**Kick-off: 20 L dispensing carboy for laboratories**

Our laboratory customers mix water, buffers, reagents and ethanol in bulk and draw them off all day at the bench. They want a rigid 20 L carboy with a wide neck, a screw cap and a tap. We expect to sell 20,000 a year.

**Use**
- Level visible from outside, marked each litre, within 5 % from 5 L up.
- It stands at the bench's front edge, beside others: at most 230 mm wide, 430 mm front to back with the tap in any position, and 700 mm high.
- The outlet's axis is at least 50 mm in front of the foot.
- Empty mass at most 2 kg. Two people lift it full, but either handle must survive 650 N.
- The tap shuts itself when let go, yet can be left running. One finger opens it with at most 30 N. A full carboy gives at least 4 L/min.
- No drip with 10 kPa at the tap.
- The cap seals at 5 N·m or less, in gloves.
- Every piece bears 121 °C steam for 20 minutes, taken apart. No metal touches the liquid.

**Must fit**
- Neck: 83B closure, 89 mm buttress thread, 5.08 mm pitch, 76 mm bore.
- Tap connection: 1-1/8 in (28.6 mm), 12 threads an inch.
- Outlet: hoses of 5/8 in and 3/4 in bore, and a female luer slip to ISO 80369-7.
- Tubing ports in the cap will follow as a variant; that must not need a new threaded piece.

**Cost and works**
Works cost aim: €25 complete. We are a plastics moulder. Metal pieces come from outside, so keep them few and small. Assembly is by hand, with no adhesives to cure.

---

**What the numbers ask**

Twenty litres and a 1.7 kg vessel weigh 213 N, so 650 N on one handle is three times the full weight. The head at the tap, from the 20 L mark, is about 3 kPa; the 10 kPa proof is three times that. Steam at 121 °C rules out polyethylene. Polymethylpentene is clear and bears steam, but costs several times as much per kilogram, and the vessel takes about 1.5 kg. The €25 aim decides for natural polypropylene, which is translucent enough to show a level. Everything else that is rigid and wet is PP too, and the seals are silicone.

**A vessel that fits between its neighbours**

A round vessel at the 230 mm limit has 224 mm inside, or 394 cm². Twenty litres then stand 508 mm high, and headspace, shoulder, handles, neck and cap need about 250 mm more, which breaks the 700 mm limit. So I take a 338 mm circle and cut two flats on it, 206 mm apart. The 20 L mark falls at 349 mm and the cap's top at 607 mm. Each litre above the sixth is 16.4 mm of height. The 20 L mark is the highest on the body: a line on the tower would invite filling well above it, and the handles would have less in hand.

The tap goes on a narrow end. On the full end wall, with its lever swung forward, it would bring the length to 435 mm. I therefore set the lower front back by 45 mm, under an overhang that slopes at 42°. The length becomes 370 mm shut and 390 mm with the lever forward. The outlet hangs 64.5 mm in front of the foot.

Rotational moulding would need some 10,000 mould hours a year at half an hour a cycle. Extrusion blow moulding makes the body in one shot, handles included. The surface is about 0.55 m², so 3 mm of wall gives 0.55 × 3 × 0.905 = 1.5 kg. A 4 mm wall would give 2.0 kg before cap and tap, so 3 mm it is.

The handles are hollow bows, 16 mm across, from the end walls to a tower under the neck. The mould closes on a flattened tube, which must reach both bows, 322 mm over all; that takes a parison of at least 2 × 322/π = 205 mm diameter. Near both ends each bow is flattened to 10 mm, with a 4 mm passage left inside so that it can be blown and can drain. The flats thin it sideways, where the lift does not bend it. As a beam fixed at both flats, 114 mm apart, with the pull spread along it by the hand, it sees 650 × 114/12 = 6.2 N·m; on a section modulus of about 300 mm³ that is 21 MPa. PP yields near 30 MPa, but a blown wall varies, so this goes to test.

The rim is blown turned inward, then faced and bored to 76 mm, because a seal needs a truer face than blowing leaves.

**A true thread on a blown wall**

The tap's thread needs a hard stop and a smooth end face. Blown in one with the body, both would carry a parting line and an uncertain wall. A bulkhead fitting with a nut means working through the neck, over half a metre away, and adds a seal under the liquid. I mould a separate boss and hot-plate weld it to a flat pad on the body: no adhesive, no seal. Its weld ring is 35 mm outside and 25 mm inside. It is welded while screwed home in a master socket, so every spigot ends with its outlet pointing down.

A flat 3 mm silicone ring in the spigot's socket is squeezed by 0.6 mm, or 20 %, when the socket's mouth meets the boss's collar.

**A tap that shuts itself and keeps metal dry**

A plug cock is simple, but stays where it is left. I choose a lift valve: a spring pushes a stem down onto a 45° seat with an 8.4 mm bore. An O-ring on the stem would drag against the spring and let a wetted stem slide up towards it. Instead a silicone cup covers the stem's end. Its rim is clamped under a screwed bonnet, and a fold in its 0.7 mm wall rolls as the stem rises. Spring, stem and pin stay dry.

The spring is 1 mm stainless wire, 10.8 mm mean diameter, 3.5 active coils: 70,000 × 1⁴/(8 × 10.8³ × 3.5) = 2.0 N/mm. Fitted at 14 mm from 21 mm free, it gives 14 N. The 10 kPa lifts the cup by only about 1 N, so some 13 N remain on the seat.

The lever's foot is a cam on the bonnet. Its underside is 6.5 mm from the pin, with 0.5 mm of play when shut, so that the spring bears on the seat alone. Pressed by 30°, it rocks on a round heel, 10.5 mm from the pin, and lifts the stem 3.5 mm. The heel still bears 6 mm short of centre; friction at 0.3 takes 0.3 × (10.5 + 2) = 3.8 mm of that, so the valve shuts on release. Swung 90° forward, the toe passes centre at 4.1 mm of lift and the foot rests on its front face, 10.5 mm from the pin. That holds 3.5 mm open without a hand, as much as when pressed. A front face at 9.5 mm would hold only 2.5 mm, and about 3.5 L/min would flow.

The paddle reaches 34 mm from the pin. Pressed by 20°, the lever works against 20 N from spring and cup, and with friction the heel's arm is 7.3 + 0.3 × (9.4 + 2) = 10.7 mm. A push square to the paddle's middle, 23 mm out, loads the heel too, so it takes 20 × 10.7/(23 − 10.7 × cos 20°) = 16.5 N. With a 22 N spring and a reach of 28 mm, only the paddle's outer 6 mm would stay below 30 N. The overhang leaves a finger 22 mm above the tip and over 30 mm above the middle.

From the 20 L mark the seat has 0.325 m of head, or 2.5 m/s. Through 55 mm² at a coefficient of 0.6 that is 5 L/min.

**One outlet for hose, bottle and luer**

Two barbs, 21 and 17.5 mm over their crests, stretch the two hoses by 10 %. The luer cannot share a full-flow bore: its throat is 3.8 mm. So it is a separate tip on an M12 × 1 thread, which draws it into a sealing cone. It comes out for full flow or a hose.

**A cap whose centre can change**

The tubing variant decides for two pieces: a threaded outer cap and a snapped-in centre. A bought 76 × 2.5 mm silicone O-ring sits in the centre's face groove and is squeezed 20 % on the rim. The centre can stay still while the cap turns on it, so the ring is not scrubbed. Four lobes, 134 mm across, bring 5 N·m down to a pair of 37 N forces.

**Making and assembling**

All the small PP pieces are injection moulded; at 20,000 a year their tools pay. Threads come from unscrewing tools or slides, and the spigot's two smaller female threads are tapped. The cup is moulded in liquid silicone, the inlet ring die cut. Metal comes to one coiled spring and one headed pin.

1. Trim the body, face and bore the rim, drill the pad, weld the boss, leak-test.
2. Put spring and bonnet over the stem, compress, set the lever on, push the pin through and roll its tail. Snap the cup onto the stem.
3. Screw this unit and the luer tip into the spigot body; push in the inlet seal.
4. Screw the spigot onto the boss.
5. Snap the centre into the cap, press in the O-ring, screw the cap on.

**Check against the brief**

- Litre marks within 5 %: to be tested on blown bodies.
- Size: length and height met, 390 mm at worst against 430 mm, and 607 mm against 700 mm. The width is 206 mm empty; how far the flats bulge when full is still to be worked out, with 12 mm a side free below 230 mm.
- Outlet in front of the foot: met, 64.5 mm against 50 mm.
- Empty mass: met, 1.5 kg of body and 0.2 kg of cap and tap make 1.7 kg, against 2 kg.
- 650 N on a handle: to be tested; 21 MPa worked.
- Shuts itself, can be left running: to be tested; the cam allows both at a friction of 0.3.
- Finger force: to be tested; 16.5 N worked in the middle of the paddle, with friction at 0.3. It rises toward the pin, and still passes 30 N on the paddle's inner 5 mm, a miss until that part is reshaped to keep the finger further out.
- 4 L/min: to be tested; 5 L/min worked, with the cap loosened, the luer tip out and the lever held or locked, as both lift the stem 3.5 mm. With the tip in, expect little over 1 L/min.
- No drip at 10 kPa: to be tested, because the soft spring leaves only 13 N on the seat.
- Cap torque: to be tested in gloves, against 5 N·m; estimate 3 N·m.
- Steam: to be tested, because the riveted lever unit stays under spring load. Capped before it cools, the body collapses, so the instructions must keep the cap off until then.
- Liquids: PP and silicone bear water, buffers and ethanol. The reagents must be listed by the buyer and checked one by one.
- No metal in the liquid: met, as spring and pin sit behind the silicone cup.
- Neck, tap thread, hoses and luer: met as drawn, with 89 × 5.08 mm and a 76 mm bore, 28.6 mm at 12 threads an inch, a barb for each hose and a 6 % luer taper. The luer has no locking lugs.
- Ports without a new threaded piece: met, as only the snapped-in centre changes.
- €25: not costed; material, tools, bought pieces and labour must be summed before release. PP, one blown body and two small metal pieces serve it.

Some weak spots stay open. There is no vent, so the cap must be loosened to dispense; either the centre gets a vent, or the buyer has to agree to this. A little over 1 L lies below the port, and the user tips the carboy by the rear finger groove to get it. Spring and pin should not be soaked in bleach.

design.py (build123d, millimetres) builds the pieces and their assembly, and ends with product, the parts list, where each made piece names the folder of its shop programs. Its other words: bodies: what moves as one, the first standing still; joins: how the copies of a body hold; joints: a tree, each at 0 in the pose drawn; flexible: thin and springy; stops: copies that meet at the end of a range; followers: pushed along until they touch; springs: their two ends; order: each copy with the way it comes from, and how far; show: about six seconds of the product at work; set: formed after fitting; comes_out: pulls right out; edge: stands at a table's edge; yearly: how many are made in a year; spec: the ratings, loads, sizes and flows of such a product; fills: oil, gas, sand, potting or vacuum in a vessel, not drawn.

FILE: design.py
"""20 L polypropylene carboy with a screw cap and a lever spigot."""
import functools
import math

from build123d import *


# Body; its plan is a circle with two flats
WALL = 3
BODY_R, HALF_W, CORNER_R, BASE_R = 169, 103, 26, 15
SHOULDER_Z, SHOULDER_SLOPE, SHOULDER_R = 405, 23, 33
TOWER_R, TOWER_TOP, TOWER_BLEND, TOWER_EDGE = 71, 533, 48, 12
RECESS_X, RECESS_Z, RECESS_CROWN, RECESS_SLOPE, RECESS_BLEND, OVERHANG_R = -124, 91, 500, 42, 8, 28
ARCH_H, ARCH_R, ARCH_BLEND = 22, 55, 25
ARCH_BOW = 1500  # the arch sinks toward the parting plane for draft
GRIP_Z, GRIP_R, GRIP_DEPTH, GRIP_EDGE = 45, 20, 18, 6  # rear finger groove for tipping
PANELS = [(234, 369), (151, 211)]  # from, to; panels and grooves repeat on the far face
PANEL_W, PANEL_DEPTH, PANEL_EDGE, PANEL_CORNER = 181, 4, 8, 12
GROOVES, GROOVE_R, GROOVE_DEPTH = [139.5, 222.5], 6, 3
HANDLE_X, HANDLE_Z, HANDLE_R, HANDLE_D, HANDLE_ARC, ROOT_R = 70, 423, 83, 16, 98, 4
FLARE_R, FLARE_L = 80, 28  # the handle's foot flares, so that its pull runs straight into the end wall
PINCH_ANGLES, PINCH_T, PINCH_L, PINCH_R = [2, 81], 10, 13, 3.5
TICK_W, TICK_DEPTH, TICK_SHORT, TICK_LONG = 1.6, 0.4, 8, 15
TICK_AT, TICK_ANGLE = (-128, -101, 0), 32  # the scale lies in an upright plane through the front corner
LOW_TICKS, TICK_PITCH, LITRES = [27.5, 46, 65, 83.5, 101.5, 119], 16.4, 20  # heights of the first litres, then the rise for each more

# 83B closure: a buttress thread round a narrower sealing lip, whose rim turns inward and is faced and bored
NECK_D, NECK_PITCH, LIP_D, LIP_H, RIM_Z, RIM_BORE, RIM_STOCK = 89, 25.4 / 5, 85, 6, 580, 76, 0.5
# Spigot joint: 1-1/8 in x 12 thread; the collar is its hard stop.
# The boss is welded on while screwed home in a master socket, so that every outlet points down at the stop.
BOSS_D, BOSS_PITCH, BOSS_THREAD, BOSS_L, BOSS_BORE, NOSE_D, NOSE_L = 28.6, 25.4 / 12, 10.5, 22, 19, 25.8, 1.5
BOSS_Z, COLLAR_D, COLLAR_X = 36, 35, -135
COLLAR_L, PAD_BORE = 6, 25  # the rest of the collar is a low pad, blown with the body
SEAL_T, SEAL_SQUEEZE, SEAL_GRIP, POCKET_D = 3, 0.6, 0.3, 26.2  # flat inlet seal of 40 Shore A in a plain pocket past the thread
RING_BORE, RING_CORD, RING_SQUEEZE = 76, 2.5, 0.5  # the cap's O-ring of 50 Shore A

# Cap, from the edge of its skirt
CAP_Z, CAP_H, CAP_WALL, DECK_Z = 537, 67, 3, 53
SKIRT_R, SKIRT_EDGE_R, SKIRT_CHAMFER, CROWN_R = 54, 52.5, 6, 47.5
LOBE_R, LOBE_W, LOBE_L, LOBE_FLANK, LOBE_BLEND, LOBE_CORNER = 67, 21, 20, 35, 15, 3
LOBE_ROOT, LOBE_UNDER, LOBE_TOP = 25, 32, 46.5
FLUTES, FLUTE_D, FLUTE_DEPTH, FLUTE_SHORT, FLUTE_LONG = 48, 5, 0.9, 27, 44
NOTCH_W, NOTCH_R = 25, 8
CAP_PARTING, SKIRT_BORE, LOBE_WALL, SLEEVE_Z, SLEEVE_WALL = 45, 101.6, 2.5, 20, 2.8
BRIDGE_T, BRIDGE_ARC, NUB_ARC, SNAP, SNAP_RAMP = 1.2, 40, 8, 0.5, 35  # four springy bridges in the ledge hold the insert
INSERT_D, INSERT_H, INSERT_EDGE = 82, 25, 5
FLANGE_D, PILOT_D, PILOT_BORE, PILOT_L = 85.2, 75.6, 73.4, 3  # the pilot centres the insert in the neck
GLAND_D, GLAND_W, GLAND_H = 76.8, 3.2, 1.9  # the O-ring's groove; its wall lands on the rim at 24% of squeeze
NIBS, NIB_R, NIB_GAP = 24, 1, 2  # ribs in the groove pinch the O-ring and keep it in

# Spigot, from the crossing of its two axes
SOCKET_D, SOCKET_X, SOCKET_END, STEP_D, STEP_X = 34.5, 33, 53.5, 33, 25
HEX_AF, HEX_X, HEX_CORNER, INLET_D = 27, 16.5, 5, 20
BARREL_R, TAPER_FROM, TAPER_TO, TAPER_R = 12, 6, -13, 9.2
BONNET_R, BONNET_TOP, BONNET_T = 12.4, 21, 3
BONNET_AF = 22
BARBS, BARB_H, BARB_L = [(21, -16), (17.5, -22)], 1.1, 3  # crest and its place: 1.1 x the bore of 3/4 in and of 5/8 in hose
TIP_Z, TIP_R, TIP_H = -28.5, 7.2, 3.2
KNURLS, KNURL_R, KNURL_DEPTH = 20, 0.8, 0.35  # fine grip flutes on the luer tip
TIP_D, TIP_PITCH, TIP_TOP, TIP_THREAD, MOUTH_ANGLE = 12, 1, -17.5, 4, 9  # M12 x 1 draws the tip into a cone, which seals it
LUER_D, LUER_TAPER, LUER_L, LUER_HUB = 4.3, 0.06, 8, 6.7  # female luer, ISO 80369-7
HUB_L, HUB_ROOM = 5.5, 10.8  # room round the hub for a male's lock collar
BONNET_D, BONNET_PITCH, BONNET_FOOT = 20.6, 25.4 / 16, 13  # 13/16 in x 16, started so that the lever ends facing the tank
SLEEVE_R, SLEEVE_BORE, SLEEVE_END = 7.25, 12.2, 2
PORT_D, CHAMBER_R, SHELF_Z, SHELF_R, SEAT_Z, SEAT_R, SEAT_L, SEAT_ANGLE = 12, 8.2, 8, 9.5, -12, 4.2, 3.3, 45
CUP_WALL, CUP_RIM, FOLD_Z, FOLD_R, PLUG_R, PLUG_NECK, PLUG_TOP = 0.7, 2, -4.6, 1.7, 5.4, 3.7, -0.5
RIM_SQUEEZE, SEAT_SQUEEZE = 0.4, 0.5  # along the stem
STEM_D, STEM_FLATS, STEM_WEB, STEM_COLLAR, SHANK_R, KNOB_R, KNOB_Z, KNOB_L = 9, 7, 2.4, 1.8, 2.3, 3.4, -8, 2.8
STEM_POCKETS, POCKET_PITCH, POCKET_W, POCKET_H = 5, 4, 3.6, 2.4  # each is lower than the bonnet's roof, and so never opens it
SPRING_D, SPRING_WIRE, SPRING_COILS, SPRING_L, SPRING_FREE = 11.8, 1, 3.5, 14, 21

# Lever, from its pin
PIN_HEAD = 6
PIN_D, PIN_HEAD_H, TAIL_BORE, TAIL_DEPTH, TAIL_D, TAIL_T = 4, 1.2, 2.8, 2, 5.5, 0.5  # a semi-tubular rivet, sunk in both cheeks
FOOT_W, FOOT_FRONT, FOOT_BACK, FOOT_UNDER, FOOT_TOP, HEEL_R, TOE_R, WINDOW_W = 16, 10.5, 12, 6.5, 8, 3, 3.5, 10.5
STRAP_W, STRAP_T, STRAP_X, STRAP_H, STRAP_R, STRAP_EDGE = 13, 3.5, -2.5, 30.5, 13, 0.8
PADDLE_X, PADDLE_L, PADDLE_W, PADDLE_BLEND = 23, 22, 26, 3
RIB_W, RIB_ROOT, RIB_BEND = 4.5, 6.5, 4
SLOT_W, SLOT_TOP, SLOT_BACK, PRESS_ANGLE, LOCK_ANGLE, LIFT = 7.3, 4.55, 7.5, 30, -90, 4.5
PLAY = 0.5  # between foot and bonnet when shut, so that the spring bears on the seat alone
FIT = 0.1  # play a side where moulded pieces run
DRAFT = 1

SPIGOT_X = COLLAR_X - SOCKET_END
PAD_X = COLLAR_X + COLLAR_L
THREAD_TOP = RIM_Z - LIP_H - (NECK_D - LIP_D) / 2
INSERT_Z = RIM_Z + RING_CORD - RING_SQUEEZE
LEDGE_Z = INSERT_Z + CAP_WALL - CAP_Z
FLOOR_X = SOCKET_END - BOSS_L - SEAL_T + SEAL_SQUEEZE
THREAD_X = SOCKET_END - BOSS_L + BOSS_THREAD
SEAL_D, SEAL_BORE = POCKET_D + SEAL_GRIP, BOSS_BORE + 1
OUTLET_Z = BARBS[-1][1] - BARB_L
MOUTH_Z = TIP_TOP - TIP_THREAD
THROAT_Z = SEAT_Z - 1
BARREL_TAP, OUTLET_TAP = BONNET_FOOT - 1.5 * BONNET_PITCH, TIP_TOP + 1.5 * TIP_PITCH  # where the tapped threads end
BARREL_TOP = BONNET_TOP - BONNET_T
LAND_Z = SHELF_Z + CUP_RIM - RIM_SQUEEZE
SPRING_Z = BARREL_TOP - SPRING_L
PIN_Z = BONNET_TOP + PLAY + FOOT_UNDER
PIN_L = FOOT_W - 2 * PIN_HEAD_H
KNOB = [(SHANK_R, KNOB_Z), (KNOB_R, KNOB_Z - 0.1, 0.3), (KNOB_R, KNOB_Z - KNOB_L / 2), (KNOB_R - KNOB_L / 2, KNOB_Z - KNOB_L), (0, KNOB_Z - KNOB_L)]
BOW = Plane.XZ.shift_origin((HANDLE_X, 0, HANDLE_Z))


def tan(angle):
    return math.tan(math.radians(angle))


def cos(angle):
    return math.cos(math.radians(angle))


def outline(*corners):
    """Adds a polygon to the open sketch; a third number rounds that corner."""
    with BuildSketch(mode=Mode.PRIVATE) as shape:
        Polygon(*[corner[:2] for corner in corners], align=None)
        for x, y, radius in (corner for corner in corners if any(corner[2:])):
            fillet(shape.vertices().sort_by_distance((x, y, 0))[0], radius)
    add(shape.sketch)


@functools.cache
def vessel(inset):
    """Tank, tower and neck as a plain solid, with every face moved in by inset."""
    def shoulder(r):
        return r - inset, SHOULDER_Z + (BODY_R - r + inset) * tan(SHOULDER_SLOPE) - inset / cos(SHOULDER_SLOPE)

    neck, lip, drop = NECK_D / 2 - inset, LIP_D / 2 - inset, inset * tan(22.5)
    front, knee, rim = RECESS_X + inset, RECESS_Z + inset * tan(45 - RECESS_SLOPE / 2), RIM_Z + RIM_STOCK - inset
    with BuildPart() as tank:
        with BuildSketch(Plane.XZ):
            outline((0, inset), (BODY_R - inset, inset), (*shoulder(BODY_R), SHOULDER_R - inset), (*shoulder(TOWER_R), TOWER_BLEND + inset),
                    (TOWER_R - inset, TOWER_TOP - inset, TOWER_EDGE - inset), (neck, TOWER_TOP + 1 - inset, 1.5 + inset),
                    (neck, THREAD_TOP - drop), (lip, RIM_Z - LIP_H - drop), (lip, rim), (0, rim))
        revolve(axis=Axis.Z)
        Box(4 * BODY_R, 2 * (HALF_W - inset), 4 * RIM_Z, mode=Mode.INTERSECT)
        # Recess for the spigot, under the overhanging front
        with BuildSketch(Plane.XZ):
            outline((front, -1), (front, knee, RECESS_BLEND + inset), (front - HALF_W, knee + HALF_W * tan(RECESS_SLOPE)), (front - HALF_W, -1))
        revolve(axis=Axis((RECESS_X + RECESS_CROWN, 0, 0), (0, 0, 1)), mode=Mode.SUBTRACT)
        fillet(tank.edges().filter_by(GeomType.BSPLINE).sort_by(Axis.X)[0], OVERHANG_R - inset)
        fillet(tank.faces().filter_by(Plane.XZ).edges().filter_by(lambda e: e.center().Z > inset + 1), CORNER_R - inset)
        # Arched grip across the base
        with Locations((0, 0, ARCH_H - ARCH_R + ARCH_BOW)):
            Torus(ARCH_BOW, ARCH_R + inset, rotation=(0, 90, 0), mode=Mode.SUBTRACT)
        fillet(tank.edges().group_by(Axis.Z)[0].sort_by(lambda e: e.center().length)[:2], ARCH_BLEND - inset)
        low = tank.edges().filter_by(lambda e: e.bounding_box().max.Z < 2 * ARCH_H)
        fillet(low.filter_by(lambda e: abs(e.center().X) > 1.2 * ARCH_R or abs(e.center().Y) > HALF_W / 2), BASE_R - inset)
        # Rear grip
        with Locations((BODY_R - GRIP_DEPTH + GRIP_R - ARCH_BOW, 0, GRIP_Z)):
            Torus(ARCH_BOW, GRIP_R + inset, rotation=(0, 0, 180), mode=Mode.SUBTRACT)
        fillet(tank.edges(Select.NEW), GRIP_EDGE - inset)
    return tank.part


def dents(inset):
    """The panels and grooves of both broad faces, as cutters."""
    with BuildPart() as cutters:
        with BuildSketch(Plane.XZ.offset(HALF_W - PANEL_DEPTH - inset)):
            for low, high in PANELS:
                with Locations((0, (low + high) / 2)):
                    RectangleRounded(PANEL_W + 2 * inset, high - low + 2 * inset, PANEL_CORNER + inset)
        extrude(amount=PANEL_EDGE + inset + 1)
        fillet(cutters.edges().group_by(Axis.Y)[-1], PANEL_EDGE + inset)
        for z in GROOVES:
            centre = (0, GROOVE_DEPTH - GROOVE_R - HALF_W, z)
            with BuildSketch(Plane(centre)):
                SlotOverall(PANEL_W + 2 * inset, 2 * (GROOVE_R + inset))
                split(bisect_by=Plane.XZ)
            revolve(axis=Axis(centre, (1, 0, 0)))
        mirror(about=Plane.XZ)
    return cutters.part


def handles(inset):
    """Two hollow round bows, each on a flared foot."""
    with BuildPart() as grips:
        with BuildSketch(BOW * Pos(HANDLE_R, 0) * Rot(X=90)):
            Circle(HANDLE_D / 2 - inset)
        revolve(axis=Axis(BOW.origin, BOW.z_dir), revolution_arc=HANDLE_ARC)
        with BuildSketch(BOW * Pos(HANDLE_R, 0)):
            Rectangle(HANDLE_D, FLARE_L, align=(Align.MIN, Align.MAX))
            with Locations((HANDLE_D / 2 + FLARE_R, 0)):
                Circle(FLARE_R + inset, mode=Mode.SUBTRACT)
        revolve(axis=Axis((HANDLE_X + HANDLE_R, 0, 0), (0, 0, 1)))
        mirror(about=Plane.YZ)
    return grips.part


def pinches(inset):
    """The flats near both ends of each handle, as cutters. The handle is blown, and drains, between them."""
    with BuildPart() as cutters:
        with BuildSketch(*[BOW * Rot(Z=angle) * Pos(HANDLE_R, 0, (PINCH_T + PINCH_L) / 2) * Rot(Y=90) for angle in PINCH_ANGLES]):
            RectangleRounded(PINCH_L + 2 * inset, PINCH_L + 2 * inset, PINCH_R + inset)
        extrude(amount=HANDLE_D / 2 + ROOT_R, both=True)
        mirror(about=Plane.XZ)
        mirror(about=Plane.YZ)
    return cutters.part


@functools.cache
def blown(inset):
    """The body as a solid: its outside at inset 0, its room at inset WALL."""
    with BuildPart() as body:
        add(vessel(inset))
        add(dents(inset), mode=Mode.SUBTRACT)
        if not inset:
            fillet([e for face in body.faces().filter_by(Plane.XZ) for wire in face.inner_wires() for e in wire.edges()], WALL)
        # Flat pad for the boss
        with Locations(Location((PAD_X + inset, 0, BOSS_Z), (0, 90, 0))):
            Cylinder(COLLAR_D / 2 - inset, COLLAR_D)
            fillet(body.edges(Select.NEW), ROOT_R + inset)
            Cylinder(COLLAR_D, COLLAR_D, align=(Align.CENTER, Align.CENTER, Align.MAX), mode=Mode.SUBTRACT)
        add(handles(inset))
        fillet(body.edges(Select.NEW), ROOT_R + inset)
        add(pinches(inset), mode=Mode.SUBTRACT)
    return body.part


@functools.cache
def body_outside():
    """The outside, with its litre ticks."""
    heights = LOW_TICKS + [LOW_TICKS[-1] + k * TICK_PITCH for k in range(1, LITRES - len(LOW_TICKS) + 1)]
    with BuildPart() as marks:
        with BuildSketch(Plane(TICK_AT, x_dir=(-tan(TICK_ANGLE), 1, 0), z_dir=(1, tan(TICK_ANGLE), 0))):
            for litres, z in enumerate(heights, 1):
                with Locations((0, z)):
                    SlotOverall(TICK_SHORT if litres % 5 else TICK_LONG, TICK_W)
        extrude(amount=2 * CORNER_R, both=True)
        add(vessel(TICK_DEPTH), mode=Mode.SUBTRACT)
    return blown(0) - marks.part


def make_body():
    with BuildPart() as body:
        add(body_outside())
        add(blown(WALL), mode=Mode.SUBTRACT)
        with Locations((PAD_X, 0, BOSS_Z)):
            Cylinder(PAD_BORE / 2, 4 * WALL, rotation=(0, 90, 0), mode=Mode.SUBTRACT)
        # The neck's bore and faced rim
        with Locations((0, 0, RIM_Z)):
            Cylinder(RIM_BORE / 2, 4 * WALL, mode=Mode.SUBTRACT)
            Cylinder(NECK_D / 2, WALL, align=(Align.CENTER, Align.CENTER, Align.MIN), mode=Mode.SUBTRACT)
    return body.part


def make_boss():
    """The spigot's threaded stub, from the face of its collar. It is hot-plate welded to the body's pad."""
    with BuildPart() as boss:
        with BuildSketch(Plane.XZ):
            outline((PAD_BORE / 2, -COLLAR_L), (COLLAR_D / 2, -COLLAR_L), (COLLAR_D / 2, 0, 0.5), (BOSS_D / 2, 0, 0.5),
                    (BOSS_D / 2, BOSS_L - NOSE_L), (NOSE_D / 2, BOSS_L - NOSE_L + 0.5), (NOSE_D / 2, BOSS_L, 0.3),
                    (BOSS_BORE / 2, BOSS_L), (BOSS_BORE / 2 + 1, BOSS_L - 2 * NOSE_L), (BOSS_BORE / 2 + 1.5, COLLAR_L / 2))
        revolve(axis=Axis.Z)
    return boss.part


def lobes(inset):
    """Adds the cap's four lobes to the open sketch."""
    tip = LOBE_W - 2 * inset * tan(45 - LOBE_FLANK / 2)
    with PolarLocations(LOBE_R - inset, 4):
        Trapezoid(tip + 2 * LOBE_L * tan(LOBE_FLANK), LOBE_L, 90 - LOBE_FLANK, rotation=-90, align=(Align.CENTER, Align.MAX))


def nub(tip, z):
    """Adds the section of the insert's catch to the open sketch: a ridge at radius tip, ramped both ways."""
    with Locations((tip, z)):
        Trapezoid(CAP_WALL, 0.8, SNAP_RAMP, rotation=90, align=(Align.CENTER, Align.MAX))


def make_cap():
    thread_r, ledge_r, ceiling = NECK_D / 2, INSERT_D / 2 + 0.15, DECK_Z - CAP_WALL
    with BuildPart() as cap:
        # Plan: a circle with four lobes, drafted both ways from the parting
        with BuildSketch(Plane.XY.offset(CAP_PARTING), mode=Mode.PRIVATE) as plan:
            lobes(0)
            Circle(SKIRT_R)
            fillet(plan.vertices().sort_by_distance((0, 0, 0)).filter_by(lambda v: abs(v.X * v.Y) > 1)[:8], LOBE_BLEND)
            fillet(plan.vertices().sort_by_distance((0, 0, 0))[-8:], LOBE_CORNER)
        extrude(plan.sketch, amount=CAP_H - CAP_PARTING, taper=DRAFT)
        extrude(plan.sketch, amount=-CAP_PARTING, taper=DRAFT)
        # Side view: skirt, a cove under the lobes, a cone over them, and the crown
        with BuildSketch(Plane.XZ):
            outline((0, 0), (SKIRT_EDGE_R, 0, 0.5), (SKIRT_R - 0.9, SKIRT_CHAMFER), (SKIRT_R - 0.6, LOBE_ROOT, 9), (LOBE_R + 2, LOBE_UNDER),
                    (LOBE_R + 2, LOBE_TOP), (SKIRT_R - 2, DECK_Z, 6), (CROWN_R + 0.3, DECK_Z, 1), (CROWN_R - 0.3, CAP_H, 1.5), (0, CAP_H))
        revolve(axis=Axis.Z, mode=Mode.INTERSECT)
        # Threaded sleeve, ledge for the insert, and the gap that keeps the walls even
        with BuildSketch(Plane.XZ):
            outline((0, 0), (SKIRT_BORE / 2, 0), (SKIRT_BORE / 2 - 0.5, ceiling, 1), (thread_r + SLEEVE_WALL + 0.3, ceiling, 1),
                    (thread_r + SLEEVE_WALL, SLEEVE_Z), (thread_r + 1, SLEEVE_Z), (thread_r, SLEEVE_Z + 1), (thread_r, LEDGE_Z),
                    (ledge_r, LEDGE_Z), (ledge_r, LEDGE_Z + CAP_WALL), (thread_r - 0.5, LEDGE_Z + CAP_WALL), (thread_r - 0.2, CAP_H), (0, CAP_H))
        revolve(axis=Axis.Z, mode=Mode.SUBTRACT)
        # Slots that free four bridges in the ledge, and a nub on each
        with BuildSketch(Plane.XZ.rotated((0, 0, -BRIDGE_ARC / 2))):
            with Locations((ledge_r + BRIDGE_T, LEDGE_Z)):
                Rectangle(BRIDGE_T, CAP_WALL, align=Align.MIN)
        slot = revolve(axis=Axis.Z, revolution_arc=BRIDGE_ARC, mode=Mode.PRIVATE)
        with BuildSketch(Plane.XZ.rotated((0, 0, -NUB_ARC / 2))):
            nub(INSERT_D / 2 - SNAP, LEDGE_Z + CAP_WALL / 2)
        catch = revolve(axis=Axis.Z, revolution_arc=NUB_ARC, mode=Mode.PRIVATE)
        with PolarLocations(0, 4):
            add(slot, mode=Mode.SUBTRACT)
            add(catch)
        # Finger notches in the crown
        with BuildSketch(Plane.XZ, Plane.YZ):
            outline((1 - NOTCH_W / 2, DECK_Z + 1, NOTCH_R), (NOTCH_W / 2 - 1, DECK_Z + 1, NOTCH_R),
                    (NOTCH_W / 2 + 1, CAP_H + 1), (-NOTCH_W / 2 - 1, CAP_H + 1))
        extrude(amount=SKIRT_R, both=True, mode=Mode.SUBTRACT)
        # Pockets under the lobes
        with BuildPart(mode=Mode.SUBTRACT):
            with BuildSketch(Plane.XY.offset(DECK_Z)) as pockets:
                lobes(LOBE_WALL)
                Circle(SKIRT_R + 0.2, mode=Mode.SUBTRACT)
                fillet(pockets.vertices(), 0.8)
            extrude(amount=SLEEVE_Z - DECK_Z, taper=-0.55 * DRAFT)
            with BuildSketch(Plane.XZ):
                outline((0, 0), (LOBE_R, 0), (LOBE_R, LOBE_TOP - CAP_WALL + 1), (SKIRT_R - 2, ceiling), (0, ceiling))
            revolve(axis=Axis.Z, mode=Mode.INTERSECT)
        # Flutes: five long ones on each flat, three that run up into each lobe, short ones between
        flank = Pos(SKIRT_R + FLUTE_D / 2 - FLUTE_DEPTH, 0, CAP_PARTING) * Rot(Y=DRAFT) * Pos(Z=-CAP_PARTING)
        tops = [FLUTE_SHORT if abs(k % (FLUTES // 4) - FLUTES // 8) in (3, 4) else FLUTE_LONG for k in range(FLUTES)]
        with Locations(*[Rot(Z=360 * k / FLUTES) * flank * Pos(Z=top) for k, top in enumerate(tops)]):
            Cylinder(FLUTE_D / 2, CAP_H, align=(Align.CENTER, Align.CENTER, Align.MAX), mode=Mode.SUBTRACT)
    return cap.part


def make_cap_insert():
    """The closed centre of the cap, with the O-ring's groove. A thumb pushes it out, and a ported adapter can take its place."""
    r, inner, outer, end = INSERT_D / 2, GLAND_D / 2, GLAND_D / 2 + GLAND_W, -GLAND_H - PILOT_L
    with BuildPart() as insert:
        with BuildSketch(Plane.XZ, mode=Mode.PRIVATE) as groove:
            nub(r - SNAP - FIT, 1.5 * CAP_WALL)
        with BuildSketch(Plane.XZ):
            outline((0, INSERT_H), (r - 0.3, INSERT_H, INSERT_EDGE), (r, 2 * CAP_WALL), (r, CAP_WALL), (FLANGE_D / 2, CAP_WALL),
                    (FLANGE_D / 2, -GLAND_H), (outer + 0.05, -GLAND_H), (outer, 0), (inner, 0), (inner - 0.05, -GLAND_H),
                    (PILOT_D / 2, -GLAND_H), (PILOT_D / 2 - 0.05, end + 1.2), (PILOT_D / 2 - 0.5, end), (PILOT_BORE / 2, end),
                    (PILOT_BORE / 2 - 0.3, INSERT_H - CAP_WALL, INSERT_EDGE - CAP_WALL), (0, INSERT_H - CAP_WALL))
        revolve(axis=Axis.Z)
        revolve(groove.sketch, Axis.Z, mode=Mode.SUBTRACT)
        with BuildSketch():
            with PolarLocations(inner + NIB_GAP + NIB_R, NIBS):
                Circle(NIB_R)
        extrude(amount=-GLAND_H)
    return insert.part


def ring(outer, inner, height):
    with BuildPart() as part:
        with BuildSketch():
            Circle(outer / 2)
            Circle(inner / 2, mode=Mode.SUBTRACT)
        extrude(amount=height)
    return part.part


def make_cap_seal():
    with BuildPart() as seal:
        Torus((RING_BORE + RING_CORD) / 2, RING_CORD / 2)
    return seal.part


def make_inlet_seal():
    return ring(SEAL_D, SEAL_BORE, SEAL_T)


def chamber():
    """The bonnet's thread, the shelf for the cup's rim, the valve chamber and its conical seat"""
    with BuildPart() as room:
        with BuildSketch(Plane.XZ):
            outline((0, BARREL_TOP), (BONNET_D / 2, BARREL_TOP), (BONNET_D / 2, BARREL_TAP), (SHELF_R, BARREL_TAP), (SHELF_R, SHELF_Z),
                    (CHAMBER_R, SHELF_Z), (CHAMBER_R - 0.1, 0), (SEAT_R + SEAT_L * tan(SEAT_ANGLE), SEAT_Z + SEAT_L, 1.5), (SEAT_R, SEAT_Z, 1),
                    (SEAT_R, THROAT_Z), (0, THROAT_Z))
        revolve(axis=Axis.Z)
    return room.part


def inlet():
    """The passage to the chamber, the pocket for the seal, the thread and its plain lead"""
    thread_r, bore_r = BOSS_D / 2, BOSS_BORE / 2
    with BuildPart() as room:
        with BuildSketch(Plane.XZ):
            outline((SEAT_R, 0), (SEAT_R, PORT_D / 2), (HEX_X + 3, PORT_D / 2 + 1), (HEX_X + 3.5, bore_r - 0.2), (FLOOR_X, bore_r),
                    (FLOOR_X, POCKET_D / 2), (FLOOR_X + SEAL_T, POCKET_D / 2), (FLOOR_X + SEAL_T, thread_r), (THREAD_X, thread_r),
                    (THREAD_X + 0.3, thread_r + 0.3), (SOCKET_END, thread_r + 0.5), (SOCKET_END, 0))
        revolve(axis=Axis.X)
    return room.part


def mouth(z):
    """The point at z of the cone in which the luer tip seals."""
    return TIP_D / 2 + (MOUTH_Z - z) * tan(MOUTH_ANGLE), z


def outlet():
    """The open bore under the seat, with the thread and the cone for the luer tip"""
    core = (TIP_D - TIP_PITCH) / 2
    with BuildPart() as room:
        with BuildSketch(Plane.XZ):
            outline((0, THROAT_Z), (SEAT_R, THROAT_Z), (core, THROAT_Z - 1), (core, OUTLET_TAP), (TIP_D / 2, OUTLET_TAP),
                    mouth(MOUTH_Z), mouth(OUTLET_Z), (0, OUTLET_Z))
        revolve(axis=Axis.Z)
    return room.part


def make_spigot_body():
    upper, lower = ([(d / 2 - BARB_H, z + 0.2), (d / 2, z), (d / 2, z - 0.3), (d / 2 - BARB_H, z - BARB_L)] for d, z in BARBS)
    with BuildPart() as spigot:
        # Hexagon
        with BuildSketch(Plane.YZ.offset(HEX_X)):
            fillet(RegularPolygon(HEX_AF / 2, 6, major_radius=False, rotation=30).vertices(), HEX_CORNER)
        extrude(amount=STEP_X - HEX_X + 1)
        with BuildSketch(Plane.XZ):
            outline((HEX_X + 0.3, 0), (HEX_X + 0.6, HEX_AF / 2 - 0.5), (HEX_X + 3, STEP_D / 2), (SOCKET_X, STEP_D / 2), (SOCKET_X, 0))
        revolve(axis=Axis.X, mode=Mode.INTERSECT)
        # Inlet and socket
        with BuildSketch(Plane.XZ):
            outline((0, 0), (0, INLET_D / 2 - 1), (HEX_X, INLET_D / 2), (STEP_X, INLET_D / 2), (STEP_X + 0.2, STEP_D / 2, 1.5),
                    (SOCKET_X, STEP_D / 2),
                    (SOCKET_X + 0.2, SOCKET_D / 2, 0.6), (SOCKET_END, SOCKET_D / 2 - 0.2, 0.4), (SOCKET_END, 0))
        revolve(axis=Axis.X)
        # Barrel and barbs
        with BuildSketch(Plane.XZ):
            outline((0, BARREL_TOP), (BARREL_R, BARREL_TOP), (BARREL_R, TAPER_FROM, 30), (TAPER_R, TAPER_TO),
                    *upper, (lower[0][0], upper[-1][1] - 0.2, 0.5), *lower, (0, OUTLET_Z))
        revolve(axis=Axis.Z)
        add([chamber(), inlet(), outlet()], mode=Mode.SUBTRACT)
    return spigot.part


def make_luer_tip():
    """The outlet's female luer. It is screwed out for full flow, or for a hose."""
    head, throat = TIP_Z + TIP_H, (LUER_D - LUER_TAPER * LUER_L) / 2
    with BuildPart() as tip:
        with BuildSketch(Plane.XZ):
            outline((LUER_D / 2, TIP_Z), (LUER_HUB / 2 - 0.1, TIP_Z), (LUER_HUB / 2, TIP_Z + HUB_L, 0.5), (HUB_ROOM / 2 - 0.1, TIP_Z + HUB_L, 0.8),
                    (HUB_ROOM / 2, TIP_Z), (TIP_R, TIP_Z, 0.5), (TIP_R, head), mouth(head), mouth(MOUTH_Z), (TIP_D / 2, TIP_TOP),
                    (TIP_D / 2 - 0.8, TIP_TOP + 0.6), (SEAT_R, TIP_TOP + 0.6), (SEAT_R - 0.4, TIP_Z + LUER_L + 0.6, 0.8), (throat, TIP_Z + LUER_L))
        revolve(axis=Axis.Z)
        with Locations((0, 0, TIP_Z + TIP_H / 2)), PolarLocations(TIP_R + KNURL_R - KNURL_DEPTH, KNURLS, 180 / KNURLS):
            Cylinder(KNURL_R, TIP_H, mode=Mode.SUBTRACT)
    return tip.part


def make_bonnet():
    """A screw plug that clamps the cup's rim. Its roof keys the stem; its sleeve guides the collar and shields the cup."""
    nose = SHELF_R - 0.2
    with BuildPart() as bonnet:
        with BuildSketch(Plane.XZ):
            outline((0, BONNET_TOP), (BONNET_R, BONNET_TOP, 0.8), (BONNET_R, BARREL_TOP), (BONNET_D / 2, BARREL_TOP), (BONNET_D / 2, BONNET_FOOT),
                    (nose, BONNET_FOOT - 1), (nose, LAND_Z), (SLEEVE_R, LAND_Z, 0.3), (SLEEVE_R - 0.1, SLEEVE_END, 0.3),
                    (SLEEVE_BORE / 2 + 0.15, SLEEVE_END, 0.3), (SLEEVE_BORE / 2, BARREL_TOP), (0, BARREL_TOP))
        revolve(axis=Axis.Z)
        with BuildSketch(Plane.XY.offset(BARREL_TOP)):
            Circle(STEM_D / 2 + FIT)
            Rectangle(2 * STEM_D, STEM_FLATS + 2 * FIT, mode=Mode.INTERSECT)
        extrude(amount=BONNET_T, mode=Mode.SUBTRACT)
        Box(4 * BONNET_R, BONNET_AF, 4 * BONNET_TOP, mode=Mode.INTERSECT)
    return bonnet.part


def make_stem():
    r, top, collar = STEM_D / 2, PIN_Z + STEM_D / 2 - 0.2, SLEEVE_BORE / 2 - FIT / 2
    with BuildPart() as stem:
        with BuildSketch(Plane.XZ):
            outline((0, top), (r, top, r - 0.2), (r, SPRING_Z), (collar, SPRING_Z - 0.05, 0.3), (collar, SPRING_Z - STEM_COLLAR, 0.5),
                    (SHANK_R, SPRING_Z - STEM_COLLAR - 0.5, 1.5), *KNOB)
        revolve(axis=Axis.Z)
        # Two flats key it in the bonnet, and their shoulders end its lift
        with Locations(*[(0, side * (STEM_FLATS + r) / 2, BARREL_TOP - LIFT) for side in (1, -1)]):
            Box(STEM_D, r, PIN_Z, align=(Align.CENTER, Align.CENTER, Align.MIN), mode=Mode.SUBTRACT)
        with BuildSketch(Plane.XZ):
            with Locations((0, PIN_Z)):
                Circle(PIN_D / 2 + FIT)
        extrude(amount=r, both=True, taper=-0.6 * DRAFT, mode=Mode.SUBTRACT)
        # Pockets that keep the walls even
        middle = (SPRING_Z + PIN_Z - PIN_D) / 2
        with BuildSketch(*[Plane((0, side * STEM_WEB / 2, middle), x_dir=(0, 0, 1), z_dir=(0, side, 0)) for side in (1, -1)]):
            with GridLocations(POCKET_PITCH, 0, STEM_POCKETS, 1):
                RectangleRounded(POCKET_H, POCKET_W, 0.8)
        extrude(amount=r, taper=-DRAFT, mode=Mode.SUBTRACT)
    return stem.part


def make_seat_cup():
    """Rim, wall with a rolling fold, and conical plug, drawn with the squeeze of rim and seat"""
    middle, rim, seat = SLEEVE_R + CUP_WALL / 2, SHELF_R - FIT, SEAT_Z - SEAT_SQUEEZE
    with BuildPart() as cup:
        with BuildSketch(Plane.XZ):
            with BuildLine():
                FilletPolyline((middle, SHELF_Z), (middle - 0.15, FOLD_Z), (PLUG_NECK - CUP_WALL, PLUG_TOP - CUP_WALL / 2), radius=FOLD_R)
                offset(amount=CUP_WALL / 2)
            make_face()
            outline((SLEEVE_R, SHELF_Z), (rim, SHELF_Z), (rim, SHELF_Z + CUP_RIM, 0.4), (CHAMBER_R, SHELF_Z + CUP_RIM, 0.4))
            outline((SHANK_R, PLUG_TOP), (PLUG_NECK, PLUG_TOP, 0.3), (PLUG_NECK, FOLD_Z, 3), (PLUG_R, KNOB_Z, 3),
                    (PLUG_R, seat + (PLUG_R - SEAT_R) / tan(SEAT_ANGLE)), (SEAT_R - 0.5 * tan(SEAT_ANGLE), seat - 0.5, 0.8), (0, seat - 0.5), *KNOB[::-1])
        revolve(axis=Axis.Z)
    return cup.part


def make_spring():
    return ring(SPRING_D, SPRING_D - 2 * SPRING_WIRE, SPRING_L)


def lever_slot():
    """The room for the stem, open to the front and below. The rear wall's slant comes to lie on the stem, and is the stop."""
    knee, low = (STEM_D / 2 / cos(PRESS_ANGLE) - SLOT_BACK) / tan(PRESS_ANGLE), SLOT_TOP - 2 * FOOT_TOP
    with BuildPart() as slot:
        with BuildSketch(Plane.XY.offset(SLOT_TOP)):
            Rectangle(3 * FOOT_BACK, SLOT_W)
            with Locations((-STEM_D / 2, 0)):
                Rectangle(1.5 * FOOT_BACK, WINDOW_W, align=(Align.MAX, Align.CENTER))
        extrude(amount=low - SLOT_TOP, taper=-0.6 * DRAFT)
        with BuildSketch(Plane.XZ):
            outline((-2 * FOOT_BACK, SLOT_TOP), (SLOT_BACK - 0.15, SLOT_TOP), (SLOT_BACK, knee),
                    (SLOT_BACK + (knee - low) * tan(PRESS_ANGLE), low), (-2 * FOOT_BACK, low))
        extrude(amount=FOOT_W, both=True, mode=Mode.INTERSECT)
    return slot.part


def make_lever():
    with BuildPart() as lever:
        # Strap and oval paddle
        with BuildSketch(Plane.XZ):
            with BuildLine():
                FilletPolyline((STRAP_X, FOOT_TOP - 1), (STRAP_X, STRAP_H), (PADDLE_X + PADDLE_L, STRAP_H), radius=STRAP_R)
                offset(amount=STRAP_T / 2, kind=Kind.INTERSECTION)
            make_face()
        extrude(amount=PADDLE_W / 2 + 1, both=True, taper=DRAFT)
        with BuildSketch(Plane.XY.offset(SLOT_TOP + 1)) as plan:
            Rectangle(2 * PADDLE_X, STRAP_W)
            with Locations((PADDLE_X, 0)):
                Ellipse(PADDLE_L / 2, PADDLE_W / 2)
            fillet(plan.vertices().group_by(Axis.X)[1], PADDLE_BLEND)
        extrude(amount=2 * STRAP_H, mode=Mode.INTERSECT)
        fillet(lever.edges(Select.NEW), STRAP_EDGE)
        # Rib
        back, under = STRAP_X + STRAP_T / 2, STRAP_H - STRAP_T / 2
        with BuildSketch(Plane.XZ):
            outline((STRAP_X, FOOT_TOP - 1), (back + RIB_ROOT, FOOT_TOP - 1), (back + RIB_BEND, under - RIB_BEND, STRAP_R / 2),
                    (PADDLE_X + RIB_W, under + 0.3), (PADDLE_X + RIB_W, STRAP_H), (STRAP_X, STRAP_H, STRAP_R))
        extrude(amount=RIB_W / 2, both=True, taper=DRAFT)
        # Foot: a cam that rocks on its round heel, or passes centre over its toe and rests on its front
        with BuildSketch(Plane.XZ):
            outline((-FOOT_FRONT, -FOOT_UNDER, TOE_R), (FOOT_BACK, -FOOT_UNDER, HEEL_R), (FOOT_BACK, FOOT_TOP, 1), (-FOOT_FRONT, FOOT_TOP, 0.6))
        extrude(amount=FOOT_W / 2, both=True, taper=DRAFT)
        add(lever_slot(), mode=Mode.SUBTRACT)
        with Locations(*[Plane((0, side * FOOT_W / 2, 0), z_dir=(0, side, 0)) for side in (1, -1)]):
            CounterBoreHole((PIN_D + FIT) / 2, PIN_HEAD / 2 + FIT, PIN_HEAD_H, FOOT_W / 2)
    return lever.part


def make_pin():
    """From under its head, with its tail rolled over."""
    floor = TAIL_DEPTH - PIN_L
    with BuildPart() as pin:
        with BuildSketch(Plane.XZ):
            outline((0, PIN_HEAD_H), (PIN_HEAD / 2, PIN_HEAD_H, 0.2), (PIN_HEAD / 2, 0), (PIN_D / 2, 0), (PIN_D / 2, -PIN_L), (TAIL_D / 2, -PIN_L),
                    (TAIL_D / 2, -PIN_L - TAIL_T, 0.2), (TAIL_BORE / 2, -PIN_L - TAIL_T, TAIL_T), (TAIL_BORE / 2, floor), (0, floor))
        revolve(axis=Axis.Z)
    return pin.part

if __name__ == "__main__":
    tap = Location((SPIGOT_X, 0, BOSS_Z))
    assembly = Compound(children=[
        Location() * make_body(),  # Body-1
        Location((COLLAR_X, 0, BOSS_Z), (0, -90, 0)) * make_boss(),  # Boss-1
        Location((0, 0, CAP_Z)) * make_cap(),  # Cap-1
        Location((0, 0, INSERT_Z)) * make_cap_insert(),  # Cap insert-1
        Location((0, 0, INSERT_Z - RING_CORD / 2)) * make_cap_seal(),  # Cap seal-1
        tap * make_spigot_body(),  # Spigot body-1
        tap * Location((FLOOR_X, 0, 0), (0, 90, 0)) * make_inlet_seal(),  # Inlet seal-1
        tap * make_luer_tip(),  # Luer tip-1
        tap * make_bonnet(),  # Bonnet-1
        tap * make_stem(),  # Stem-1
        tap * make_seat_cup(),  # Seat cup-1
        tap * Location((0, 0, SPRING_Z)) * make_spring(),  # Spring-1
        tap * Location((0, 0, PIN_Z)) * make_lever(),  # Lever-1
        tap * Location((0, -PIN_L / 2, PIN_Z), (90, 0, 0)) * make_pin(),  # Pin-1
    ])

WHITE, NATURAL, SILICONE = "#f2f1ee plastic", "#dedbd6 plastic", "#e8e6e0 rubber"
PIN_AT = [SPIGOT_X, 0, BOSS_Z + PIN_Z]
PADDLE_AT = [SPIGOT_X + PADDLE_X, 0, BOSS_Z + PIN_Z + STRAP_H + STRAP_T / 2]
HANDLE_AT = [HANDLE_X + (HANDLE_R - HANDLE_D / 2) * cos(60), 0, HANDLE_Z + (HANDLE_R - HANDLE_D / 2) * cos(30)]
SOCKET_AT = [SPIGOT_X + SOCKET_X + 10, -SOCKET_D / 2, BOSS_Z]
LOBE_AT = [0, -LOBE_R, CAP_Z + (LOBE_UNDER + LOBE_TOP) / 2]
OUTLET_AT = [SPIGOT_X, 0, BOSS_Z + OUTLET_Z]
TIP_AT = [SPIGOT_X, -TIP_R, BOSS_Z + TIP_Z + TIP_H / 2]
LUER_AT = [SPIGOT_X, 0, BOSS_Z + TIP_Z + 1]
BONNET_AT = [SPIGOT_X, -BONNET_R, BOSS_Z + BARREL_TOP + 1]
TIP_TURN = round(360 * (TIP_THREAD / TIP_PITCH + 1))
BONNET_TURN = round(360 * (BARREL_TOP - BONNET_FOOT) / BONNET_PITCH)
CAP_TURN = round(360 * (THREAD_TOP - CAP_Z - SLEEVE_Z) / NECK_PITCH)
SPIGOT_TURN = round(360 * (BOSS_THREAD / BOSS_PITCH + 0.5))


def thread(male, d, pitch, start, end):
    return {"male": male, "d": d, "pitch": pitch, "from": start, "to": end}


# Threads are listed by size alone: the neck's is a buttress 1.7 deep, and the blown wall follows it
THREADS = {
    "Body": [thread(True, NECK_D, NECK_PITCH, [0, 0, THREAD_TOP], [0, 0, CAP_Z + SLEEVE_Z - NECK_PITCH])],
    "Boss": [thread(True, BOSS_D, BOSS_PITCH, [0, 0, BOSS_L - NOSE_L], [0, 0, BOSS_L - BOSS_THREAD - 2 * BOSS_PITCH])],
    "Cap": [thread(False, NECK_D, NECK_PITCH, [0, 0, SLEEVE_Z + 1], [0, 0, LEDGE_Z - 6])],
    "Spigot body": [thread(False, BOSS_D, BOSS_PITCH, [THREAD_X, 0, 0], [FLOOR_X + SEAL_T, 0, 0]),
                    thread(False, BONNET_D, BONNET_PITCH, [0, 0, BARREL_TOP], [0, 0, BARREL_TAP]),
                    thread(False, TIP_D, TIP_PITCH, [0, 0, MOUTH_Z], [0, 0, OUTLET_TAP])],
    "Bonnet": [thread(True, BONNET_D, BONNET_PITCH, [0, 0, BONNET_FOOT], [0, 0, BARREL_TOP])],
    "Luer tip": [thread(True, TIP_D, TIP_PITCH, [0, 0, TIP_TOP], [0, 0, MOUTH_Z])],
}

product = {
    "name": "20 L polypropylene carboy with lever spigot",
    "yearly": 20000,
    "pieces": {
        "Body": {"folder": "body", "material": "PP", "finish": NATURAL, "threads": THREADS["Body"]},
        "Boss": {"folder": "boss", "material": "PP", "finish": NATURAL, "threads": THREADS["Boss"]},
        "Cap": {"folder": "cap", "material": "PP", "finish": WHITE, "threads": THREADS["Cap"]},
        "Cap insert": {"folder": "cap_insert", "material": "PP", "finish": WHITE},
        "Cap seal": {"bought": f"ORING {RING_BORE}x{RING_CORD}", "material": "silicone", "finish": SILICONE},
        "Spigot body": {"folder": "spigot_body", "material": "PP", "finish": WHITE, "threads": THREADS["Spigot body"]},
        "Inlet seal": {"folder": "inlet_seal", "material": "silicone", "finish": SILICONE},
        "Luer tip": {"folder": "luer_tip", "material": "PP", "finish": WHITE, "threads": THREADS["Luer tip"]},
        "Bonnet": {"folder": "bonnet", "material": "PP", "finish": WHITE, "threads": THREADS["Bonnet"]},
        "Stem": {"folder": "stem", "material": "PP", "finish": WHITE},
        "Seat cup": {"folder": "seat_cup", "flexible": True, "material": "silicone", "finish": SILICONE},
        "Spring": {"folder": "spring", "material": "stainless steel 304", "finish": "stainless steel"},
        "Lever": {"folder": "lever", "material": "PP", "finish": WHITE},
        "Pin": {"folder": "pin", "set": True, "material": "stainless steel 304", "finish": "stainless steel"},
    },
    "bodies": {
        "tank": ["Body-1", "Boss-1"],
        "cap": ["Cap-1", "Cap insert-1", "Cap seal-1"],  # the insert can turn in the cap, and stays with the ring as it tightens
        "spigot": ["Spigot body-1", "Inlet seal-1"],
        "tip": ["Luer tip-1"],
        "bonnet": ["Bonnet-1", "Spring-1"],
        "stem": ["Stem-1", "Seat cup-1"],
        "lever": ["Lever-1", "Pin-1"],
    },
    "joins": [
        ["Boss-1", "Body-1", "weld"],  # hot plate
        ["Cap insert-1", "Cap-1", "snap"],
        ["Cap seal-1", "Cap insert-1", "press"],  # pushed in by hand, between the groove's inner wall and its ribs
        ["Inlet seal-1", "Spigot body-1", "press"],  # pushed in by hand, then clamped by the boss
        ["Seat cup-1", "Stem-1", "snap"],
        ["Pin-1", "Lever-1", "stake"],
    ],
    "joints": [
        {"name": "cap", "type": "screw", "on": "tank", "moves": "cap", "at": [0, 0, CAP_Z], "axis": [0, 0, 1], "pitch": NECK_PITCH,
         "range": [0, CAP_TURN], "comes_out": True},
        {"name": "spigot", "type": "screw", "on": "tank", "moves": "spigot", "at": [COLLAR_X, 0, BOSS_Z], "axis": [-1, 0, 0], "pitch": BOSS_PITCH,
         "range": [0, SPIGOT_TURN], "comes_out": True},
        {"name": "tip", "type": "screw", "on": "spigot", "moves": "tip", "at": OUTLET_AT, "axis": [0, 0, -1], "pitch": TIP_PITCH,
         "range": [0, TIP_TURN], "comes_out": True},
        {"name": "bonnet", "type": "screw", "on": "spigot", "moves": "bonnet", "at": [SPIGOT_X, 0, BOSS_Z + BARREL_TOP], "axis": [0, 0, 1],
         "pitch": BONNET_PITCH, "range": [0, BONNET_TURN], "comes_out": True},
        {"name": "stem", "type": "slide", "on": "bonnet", "moves": "stem", "at": [SPIGOT_X, 0, BOSS_Z + SPRING_Z], "axis": [0, 0, 1],
         "range": [0, LIFT]},  # the cam lifts it 4.1 at most
        {"name": "lever", "type": "hinge", "on": "stem", "moves": "lever", "at": PIN_AT, "axis": [0, 1, 0], "range": [LOCK_ANGLE, PRESS_ANGLE]},
    ],
    "stops": [*[{"joint": "lever", "at": angle, "between": ["Lever-1", "Stem-1"]} for angle in (PRESS_ANGLE, LOCK_ANGLE)],
              {"joint": "stem", "at": LIFT, "between": ["Stem-1", "Bonnet-1"]}],
    "followers": [{"joint": "stem", "between": ["Lever-1", "Bonnet-1"], "toward": -1}],
    # The cup is a rubber bellows: its rim stays clamped, and its fold rolls at 0.6 N/mm as the plug lifts
    "springs": [{"copy": "Spring-1", "from": ["stem", [SPIGOT_X, 0, BOSS_Z + SPRING_Z]], "to": ["bonnet", [SPIGOT_X, 0, BOSS_Z + BARREL_TOP]]},
                {"copy": "Seat cup-1", "from": ["stem", [SPIGOT_X, 0, BOSS_Z + THROAT_Z]], "to": ["bonnet", [SPIGOT_X, 0, BOSS_Z + LAND_Z]]}],
    "order": [
        {"put": ["Body-1"]},
        {"put": ["Boss-1"], "from": [-1, 0, 0], "travel": 30},
        {"group": "valve", "steps": [
            {"put": ["Stem-1"]},
            {"put": ["Spring-1"], "from": [0, 0, 1], "travel": 35},
            {"put": ["Bonnet-1"], "from": [0, 0, 1], "travel": 30},
            {"put": ["Lever-1"], "from": [0, 0, 1], "travel": 20},
            {"put": ["Pin-1"], "from": [0, -1, 0], "travel": 25},
            {"put": ["Seat cup-1"], "from": [0, 0, -1], "travel": 30}]},
        {"group": "spigot", "steps": [
            {"put": ["Spigot body-1"]},
            {"put": ["@valve"], "from": [0, 0, 1], "travel": 40},
            {"put": ["Luer tip-1"], "from": [0, 0, -1], "travel": 15},
            {"put": ["Inlet seal-1"], "from": [1, 0, 0], "travel": 30}]},
        {"put": ["@spigot"], "from": [-1, 0, 0], "travel": 40},
        {"group": "closure", "steps": [
            {"put": ["Cap-1"]},
            {"put": ["Cap insert-1"], "from": [0, 0, -1], "travel": 75},
            {"put": ["Cap seal-1"], "from": [0, 0, -1], "travel": 55}]},
        {"put": ["@closure"], "from": [0, 0, 1], "travel": 50},
    ],
    "show": [
        {"move": {"cap": 360}, "seconds": 1.2},
        {"move": {"lever": PRESS_ANGLE}, "seconds": 0.9},
        {"move": {"lever": 0}, "seconds": 0.5},
        {"move": {"lever": LOCK_ANGLE}, "seconds": 1.4},
        {"move": {"lever": 0}, "seconds": 0.9},
        {"move": {"cap": 0}, "seconds": 1.1},
    ],
    "fills": [{"in": "Body-1", "of": "water", "litres": LITRES}],
    "edge": [-1, 0, -RECESS_X],
    "spec": {
        "size": [BODY_R - SPIGOT_X + BONNET_R, 2 * HALF_W, INSERT_Z + INSERT_H],
        "grams": 21700,  # filled; 1700 empty
        "mates": [["Luer tip-1", "luer female"]],
        "wetted": ["Body-1", "Boss-1", "Cap insert-1", "Cap seal-1", "Spigot body-1", "Inlet seal-1", "Luer tip-1", "Seat cup-1"],
        "meets": ["water", "ethanol", "autoclave"],
        "range_c": [4, 121],
        "loads": [{"on": "Body-1", "newtons": 650, "way": [0, 0, 1], "at": HANDLE_AT}, {"joint": "lever", "newtons": 50},
                  {"joint": "cap", "newton_metres": 5}, {"joint": "spigot", "newton_metres": 2}],
        # 0.1 bar is what the shut valve must hold; it flows under the tank's own head of 0.03 bar
        "flows": [{"of": "water", "bar": 0.1, "in": [RECESS_X, 0, BOSS_Z], "out": [SPIGOT_X, 0, BOSS_Z + MOUTH_Z + 2],
                   "open": {"tip": TIP_TURN, "lever": PRESS_ANGLE}, "shut": {"tip": TIP_TURN, "lever": 0}, "bore": 8},
                  {"of": "water", "bar": 0.1, "in": [RECESS_X, 0, BOSS_Z], "out": LUER_AT,
                   "open": {"lever": LOCK_ANGLE}, "shut": {"lever": 0}, "bore": 3.8}],
        "acts": [
            {"act": "screw spigot on", "joint": "spigot", "from": SPIGOT_TURN, "to": 0, "grip": "Spigot body-1", "at": SOCKET_AT, "hold": "Body-1",
             "by": [["Inlet seal-1", "Boss-1"]], "curve": [[SPIGOT_TURN, 50], [100, 50], [10, 1000], [0, 1500]], "source": "worked"},
            {"act": "screw cap open", "joint": "cap", "from": 0, "to": CAP_TURN, "grip": "Cap-1", "at": LOBE_AT, "hold": "Body-1",
             "by": [["Cap seal-1", "Body-1"]], "curve": [[0, 2800], [35, 20], [CAP_TURN, 20]], "source": "worked"},
            {"act": "screw cap close", "joint": "cap", "from": CAP_TURN, "to": 0, "grip": "Cap-1", "at": LOBE_AT, "hold": "Body-1",
             "by": [["Cap seal-1", "Body-1"]], "curve": [[CAP_TURN, 20], [35, 20], [18, 1100], [0, 3100]], "source": "worked"},
            # The carboy itself is lifted, by two people when full
            {"act": "lift", "mate": "carboy", "grip": "Body-1", "at": HANDLE_AT, "by": ["weight"],
             "curve": [[0, 213], [100, 213]], "source": "worked"},
            {"act": "loosen cap to vent", "joint": "cap", "from": 0, "to": 270, "grip": "Cap-1", "at": LOBE_AT, "hold": "Body-1",
             "by": [["Cap seal-1", "Body-1"]], "curve": [[0, 2800], [35, 20], [270, 20]], "source": "worked"},
            {"act": "luer slip", "mate": "luer male", "grip": "Luer tip-1", "at": LUER_AT, "hold": "Spigot body-1",
             "by": ["wedging of the taper"], "curve": [[0, 0], [5, 0], [5.6, 25]], "source": "worked"},
            {"act": "unscrew tip for full flow", "joint": "tip", "from": 0, "to": TIP_TURN, "grip": "Luer tip-1", "at": TIP_AT, "hold": "Spigot body-1",
             "by": [["Luer tip-1", "Spigot body-1"]], "curve": [[0, 150], [30, 5], [TIP_TURN, 5]], "source": "worked"},
            {"act": "hose on barb", "mate": "hose 15.9", "grip": "Spigot body-1", "at": OUTLET_AT, "hold": "Spigot body-1",
             "by": ["stretch of the hose"], "curve": [[0, 0], [3, 30], [6, 25]], "source": "worked"},
            {"act": "press lever to dispense", "joint": "lever", "from": 0, "to": PRESS_ANGLE, "grip": "Lever-1", "at": PADDLE_AT, "hold": "Body-1",
             "by": ["Spring-1", ["Lever-1", "Bonnet-1"]], "curve": [[0, 0], [3, 0], [7, 6], [20, 7], [PRESS_ANGLE, 7]], "source": "worked"},
            {"act": "swing lever to lock open", "joint": "lever", "from": 0, "to": LOCK_ANGLE, "grip": "Lever-1", "at": PADDLE_AT, "hold": "Body-1",
             "by": ["Spring-1", ["Lever-1", "Bonnet-1"]], "curve": [[0, 0], [-4, 0], [-7, 4], [-20, 5], [-67, 3], [LOCK_ANGLE, 0.5]],
             "source": "worked"},
            {"act": "swing lever back to shut", "joint": "lever", "from": LOCK_ANGLE, "to": 0, "grip": "Lever-1", "at": PADDLE_AT, "hold": "Body-1",
             "by": ["Spring-1", ["Lever-1", "Bonnet-1"]], "curve": [[LOCK_ANGLE, 4], [-67, 3], [-38, 0], [-7, -1], [0, 0]], "source": "worked"},
            {"act": "unscrew bonnet to clean", "joint": "bonnet", "from": 0, "to": BONNET_TURN, "grip": "Bonnet-1", "at": BONNET_AT, "hold": "Spigot body-1",
             "by": [["Bonnet-1", "Spigot body-1"], ["Seat cup-1", "Bonnet-1"]], "curve": [[0, 500], [90, 100], [230, 10], [BONNET_TURN, 10]],
             "source": "worked"},
        ],
    },
}
